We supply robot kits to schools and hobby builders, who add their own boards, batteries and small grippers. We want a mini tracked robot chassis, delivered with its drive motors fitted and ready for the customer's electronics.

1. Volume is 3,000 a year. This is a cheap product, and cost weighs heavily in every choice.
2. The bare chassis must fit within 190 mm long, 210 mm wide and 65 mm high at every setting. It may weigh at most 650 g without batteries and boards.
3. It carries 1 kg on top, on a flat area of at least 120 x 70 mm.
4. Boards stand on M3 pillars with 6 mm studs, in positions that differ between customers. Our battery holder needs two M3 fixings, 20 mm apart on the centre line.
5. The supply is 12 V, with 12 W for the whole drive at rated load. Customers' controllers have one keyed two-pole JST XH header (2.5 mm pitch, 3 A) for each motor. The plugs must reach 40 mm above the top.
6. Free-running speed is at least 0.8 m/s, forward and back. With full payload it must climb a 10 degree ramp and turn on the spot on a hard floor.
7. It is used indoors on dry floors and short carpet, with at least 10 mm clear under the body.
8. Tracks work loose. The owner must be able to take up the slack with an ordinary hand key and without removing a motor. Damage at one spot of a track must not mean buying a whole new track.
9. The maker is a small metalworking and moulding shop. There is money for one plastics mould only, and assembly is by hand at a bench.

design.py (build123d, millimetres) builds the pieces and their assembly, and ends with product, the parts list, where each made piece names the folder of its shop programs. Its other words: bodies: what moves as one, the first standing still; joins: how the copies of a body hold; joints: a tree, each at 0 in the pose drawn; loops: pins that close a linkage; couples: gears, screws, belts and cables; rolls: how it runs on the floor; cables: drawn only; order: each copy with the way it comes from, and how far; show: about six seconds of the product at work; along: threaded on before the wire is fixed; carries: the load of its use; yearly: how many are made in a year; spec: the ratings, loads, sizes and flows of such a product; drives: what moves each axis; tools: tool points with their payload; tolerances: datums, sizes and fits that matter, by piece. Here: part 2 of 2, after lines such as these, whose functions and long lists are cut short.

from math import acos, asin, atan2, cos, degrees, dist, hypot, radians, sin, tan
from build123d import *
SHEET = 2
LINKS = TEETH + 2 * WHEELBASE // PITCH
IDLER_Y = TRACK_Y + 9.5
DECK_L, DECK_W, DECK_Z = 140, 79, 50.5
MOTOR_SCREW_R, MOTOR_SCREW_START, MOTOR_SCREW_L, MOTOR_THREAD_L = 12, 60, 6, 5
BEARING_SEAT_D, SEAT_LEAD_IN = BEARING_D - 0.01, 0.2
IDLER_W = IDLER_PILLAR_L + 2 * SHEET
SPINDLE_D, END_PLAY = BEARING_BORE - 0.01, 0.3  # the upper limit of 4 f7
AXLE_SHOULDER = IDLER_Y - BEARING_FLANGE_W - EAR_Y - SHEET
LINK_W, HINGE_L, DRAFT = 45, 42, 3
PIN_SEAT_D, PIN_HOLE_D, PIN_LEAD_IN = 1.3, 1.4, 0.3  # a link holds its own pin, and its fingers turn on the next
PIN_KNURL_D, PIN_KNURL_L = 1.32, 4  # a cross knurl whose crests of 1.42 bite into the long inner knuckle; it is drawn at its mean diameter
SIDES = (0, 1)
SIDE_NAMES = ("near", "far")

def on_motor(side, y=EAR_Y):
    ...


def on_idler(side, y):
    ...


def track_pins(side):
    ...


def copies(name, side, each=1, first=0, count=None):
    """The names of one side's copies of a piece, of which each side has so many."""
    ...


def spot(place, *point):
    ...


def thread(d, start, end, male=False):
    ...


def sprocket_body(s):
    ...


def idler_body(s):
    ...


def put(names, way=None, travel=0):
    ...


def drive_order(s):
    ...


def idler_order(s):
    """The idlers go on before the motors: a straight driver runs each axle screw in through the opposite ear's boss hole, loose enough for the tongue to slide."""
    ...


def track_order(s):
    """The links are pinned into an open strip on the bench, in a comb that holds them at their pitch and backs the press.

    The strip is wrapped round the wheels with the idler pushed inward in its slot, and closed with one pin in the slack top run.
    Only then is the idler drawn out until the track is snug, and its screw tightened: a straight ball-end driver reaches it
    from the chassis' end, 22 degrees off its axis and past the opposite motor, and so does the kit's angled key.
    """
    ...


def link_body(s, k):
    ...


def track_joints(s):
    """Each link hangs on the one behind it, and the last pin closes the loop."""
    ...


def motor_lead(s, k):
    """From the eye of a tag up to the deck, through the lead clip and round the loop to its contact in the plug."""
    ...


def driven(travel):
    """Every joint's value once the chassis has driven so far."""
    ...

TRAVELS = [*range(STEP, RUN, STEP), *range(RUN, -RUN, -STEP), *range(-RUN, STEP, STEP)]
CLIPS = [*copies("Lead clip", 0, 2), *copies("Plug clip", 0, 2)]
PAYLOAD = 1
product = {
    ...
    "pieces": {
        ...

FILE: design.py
        # M2 at 0.15, M3 at 0.5 and M4 at 1.2 N m, with medium thread lock; the axle screws have a nylon patch instead, so that they can be set again.
        "Motor screw": {"bought": "countersunk cross-head screw ISO 7046 M3x6", "material": "steel", "finish": "zinc steel", "grams": 0.35,
                        "threads": [thread(3, (0, 0, -1.65), (0, 0, -MOTOR_SCREW_L), male=True)]},
        "Wheel screw": {"bought": "ISO4762 M3x8", "finish": "stainless steel"},
        "Hub screw": {"bought": "ISO4762 M4x16", "finish": "stainless steel"},
        "Axle screw": {"bought": "ISO4762 M4x10", "finish": "stainless steel"},
        "Retaining screw": {"bought": "cross-head pan screw M2x5 with a 5 mm collar", "material": "stainless steel 304", "finish": "stainless steel", "grams": 0.25,
                            "threads": [thread(2, (0, 0, 0), (0, 0, -5), male=True)]},
        "Grub screw": {"bought": "ISO4026 M3x4", "finish": "blackened steel"},
        "Axle washer": {"bought": "large or penny washer M4, 16 x 1.2, zinc steel", "material": "steel", "finish": "zinc steel", "grams": 1.8},
        "Motor plug": {"bought": "keyed plug JST XHP-2, 2.5 mm pitch, 3 A", "material": "PA6", "finish": "white plastic", "grams": 0.3},
        "Lead clip": {"bought": "self-adhesive nylon cable clip for two 1.3 mm leads", "material": "PA6", "finish": "black plastic", "grams": 0.2},
        "Plug clip": {"bought": "self-adhesive nylon clip 6 mm", "material": "PA6", "finish": "black plastic", "grams": 0.3},
    },
    "bodies": {
        "frame": ["Deck-1"],
        **{f"{SIDE_NAMES[s]} sprocket": sprocket_body(s) for s in SIDES},
        **{f"{SIDE_NAMES[s]} idler": idler_body(s) for s in SIDES},
        **{link_body(s, k): list(pair) for s in SIDES for k, pair in enumerate(zip(copies("Track link", s, LINKS), copies("Track pin", s, LINKS)))},
    },
    "joins": [
        *[[ring, disc, "press"] for s in SIDES for ring, disc in zip(copies("Bearing outer ring", s, 2), copies("Idler disc", s, 2))],
        *[[pin, link, "press"] for s in SIDES for pin, link in zip(copies("Track pin", s, LINKS), copies("Track link", s, LINKS))],  # by the knurl
        *[[clip, "Deck-1", "glue"] for clip in CLIPS],  # by their adhesive pads
        *[[*copies("Motor plug", s), *copies("Plug clip", s), "snap"] for s in SIDES],
    ],
    "joints": [
        *[{"name": f"{SIDE_NAMES[s]} drive", "type": "hinge", "on": "frame", "moves": f"{SIDE_NAMES[s]} sprocket", "at": spot(on_motor(s), 0, 0, 0), "axis": [0, 1, 0]} for s in SIDES],
        *[{"name": f"{SIDE_NAMES[s]} idler", "type": "hinge", "on": "frame", "moves": f"{SIDE_NAMES[s]} idler", "at": spot(on_idler(s, IDLER_Y), 0, 0, IDLER_W / 2), "axis": [0, 1, 0]} for s in SIDES],
        *[joint for s in SIDES for joint in track_joints(s)],
    ],
    "loops": [{"between": [link_body(s, -1), link_body(s, 0)], "at": spot(track_pins(s)[0], 0, 0, -HINGE_L / 2), "axis": [0, 1, 0]} for s in SIDES],
    # Both discs of a sprocket pull the track by its knuckles, 160 a turn. The idlers are free, and the track turns them.
    "couples": [{"follows": f"{SIDE_NAMES[s]} track", "drive": f"{SIDE_NAMES[s]} drive", "ratio": 1,
                 "between": [*copies("Track link", s, LINKS, 0, 1), *copies("Outer sprocket disc", s)]} for s in SIDES],
    # No wheel meets the floor: the chassis stands on its grousers, moves as far as its tracks run, and steers by skidding.
    "rolls": {"along": [1, 0, 0], "wheels": []},
    "drives": [{"joint": f"{SIDE_NAMES[s]} drive", "by": [*copies("Motor case", s), *copies("Motor shaft", s)], "rated": 0.06, "peak": 0.2, "speed": 2100} for s in SIDES],
    # Supply: one rail of 6 to 12 V and 4 A from the user's battery, switch and fuse, which stand on the deck with the controller.
    # Near motor and far motor, each 0.1 A free and about 2 A stalled: one H-bridge channel of that controller, through a JST XH plug (3 A)
    # and a red and a black lead of 24 AWG (3.5 A), soldered to the tags. Unclipped, a plug reaches 55 above the cable hole.
    "cables": [motor_lead(s, k) for s in SIDES for k in (0, 1)],
    "tools": [{"on": "Deck-1", "at": [0, 0, DECK_Z], "payload_kg": PAYLOAD}],
    "carries": [{"on": ["Deck-1"], "newtons": 10 * PAYLOAD}],
    "order": [put(["Deck-1"]), *idler_order(0), *idler_order(1), *drive_order(0), *drive_order(1), *track_order(0), *track_order(1),
              put(CLIPS, [0, 0, -1], 10), put(["Motor plug-1", "Motor plug-2"], [0, 0, -1], 10)],
    "show": [{"move": driven(travel), "seconds": 6 / len(TRAVELS), "steady": True} for travel in TRAVELS],
    "tolerances": {"Idler disc": {"features": [{"at": [BEARING_SEAT_D / 2, 0, SHEET / 2], "size": [-0.009, 0.006]}]},  # 7 N7, as the outer ring turns
                   "Stub axle": {"features": [{"at": [SPINDLE_D / 2, 0, AXLE_SHOULDER + IDLER_W / 2], "size": [-0.012, 0], "ra": 0.8}]},  # 4 f7, as the inner ring stands
                   # The knurl's crests bite at least 0.05, and its mean diameter stretches the knuckle 0.035 at most.
                   "Track link": {"features": [{"at": [PIN_KNURL_L / 2, PIN_SEAT_D / 2, 0], "size": [-0.015, 0.047]}]},
                   "Track pin": {"features": [{"at": [PIN_KNURL_D / 2, 0, -PIN_KNURL_L / 2], "size": [-0.023, 0]}]}},
    "spec": {"size": [165, 190, 57], "grams": 570, "volts": 12, "watts": 16},
}
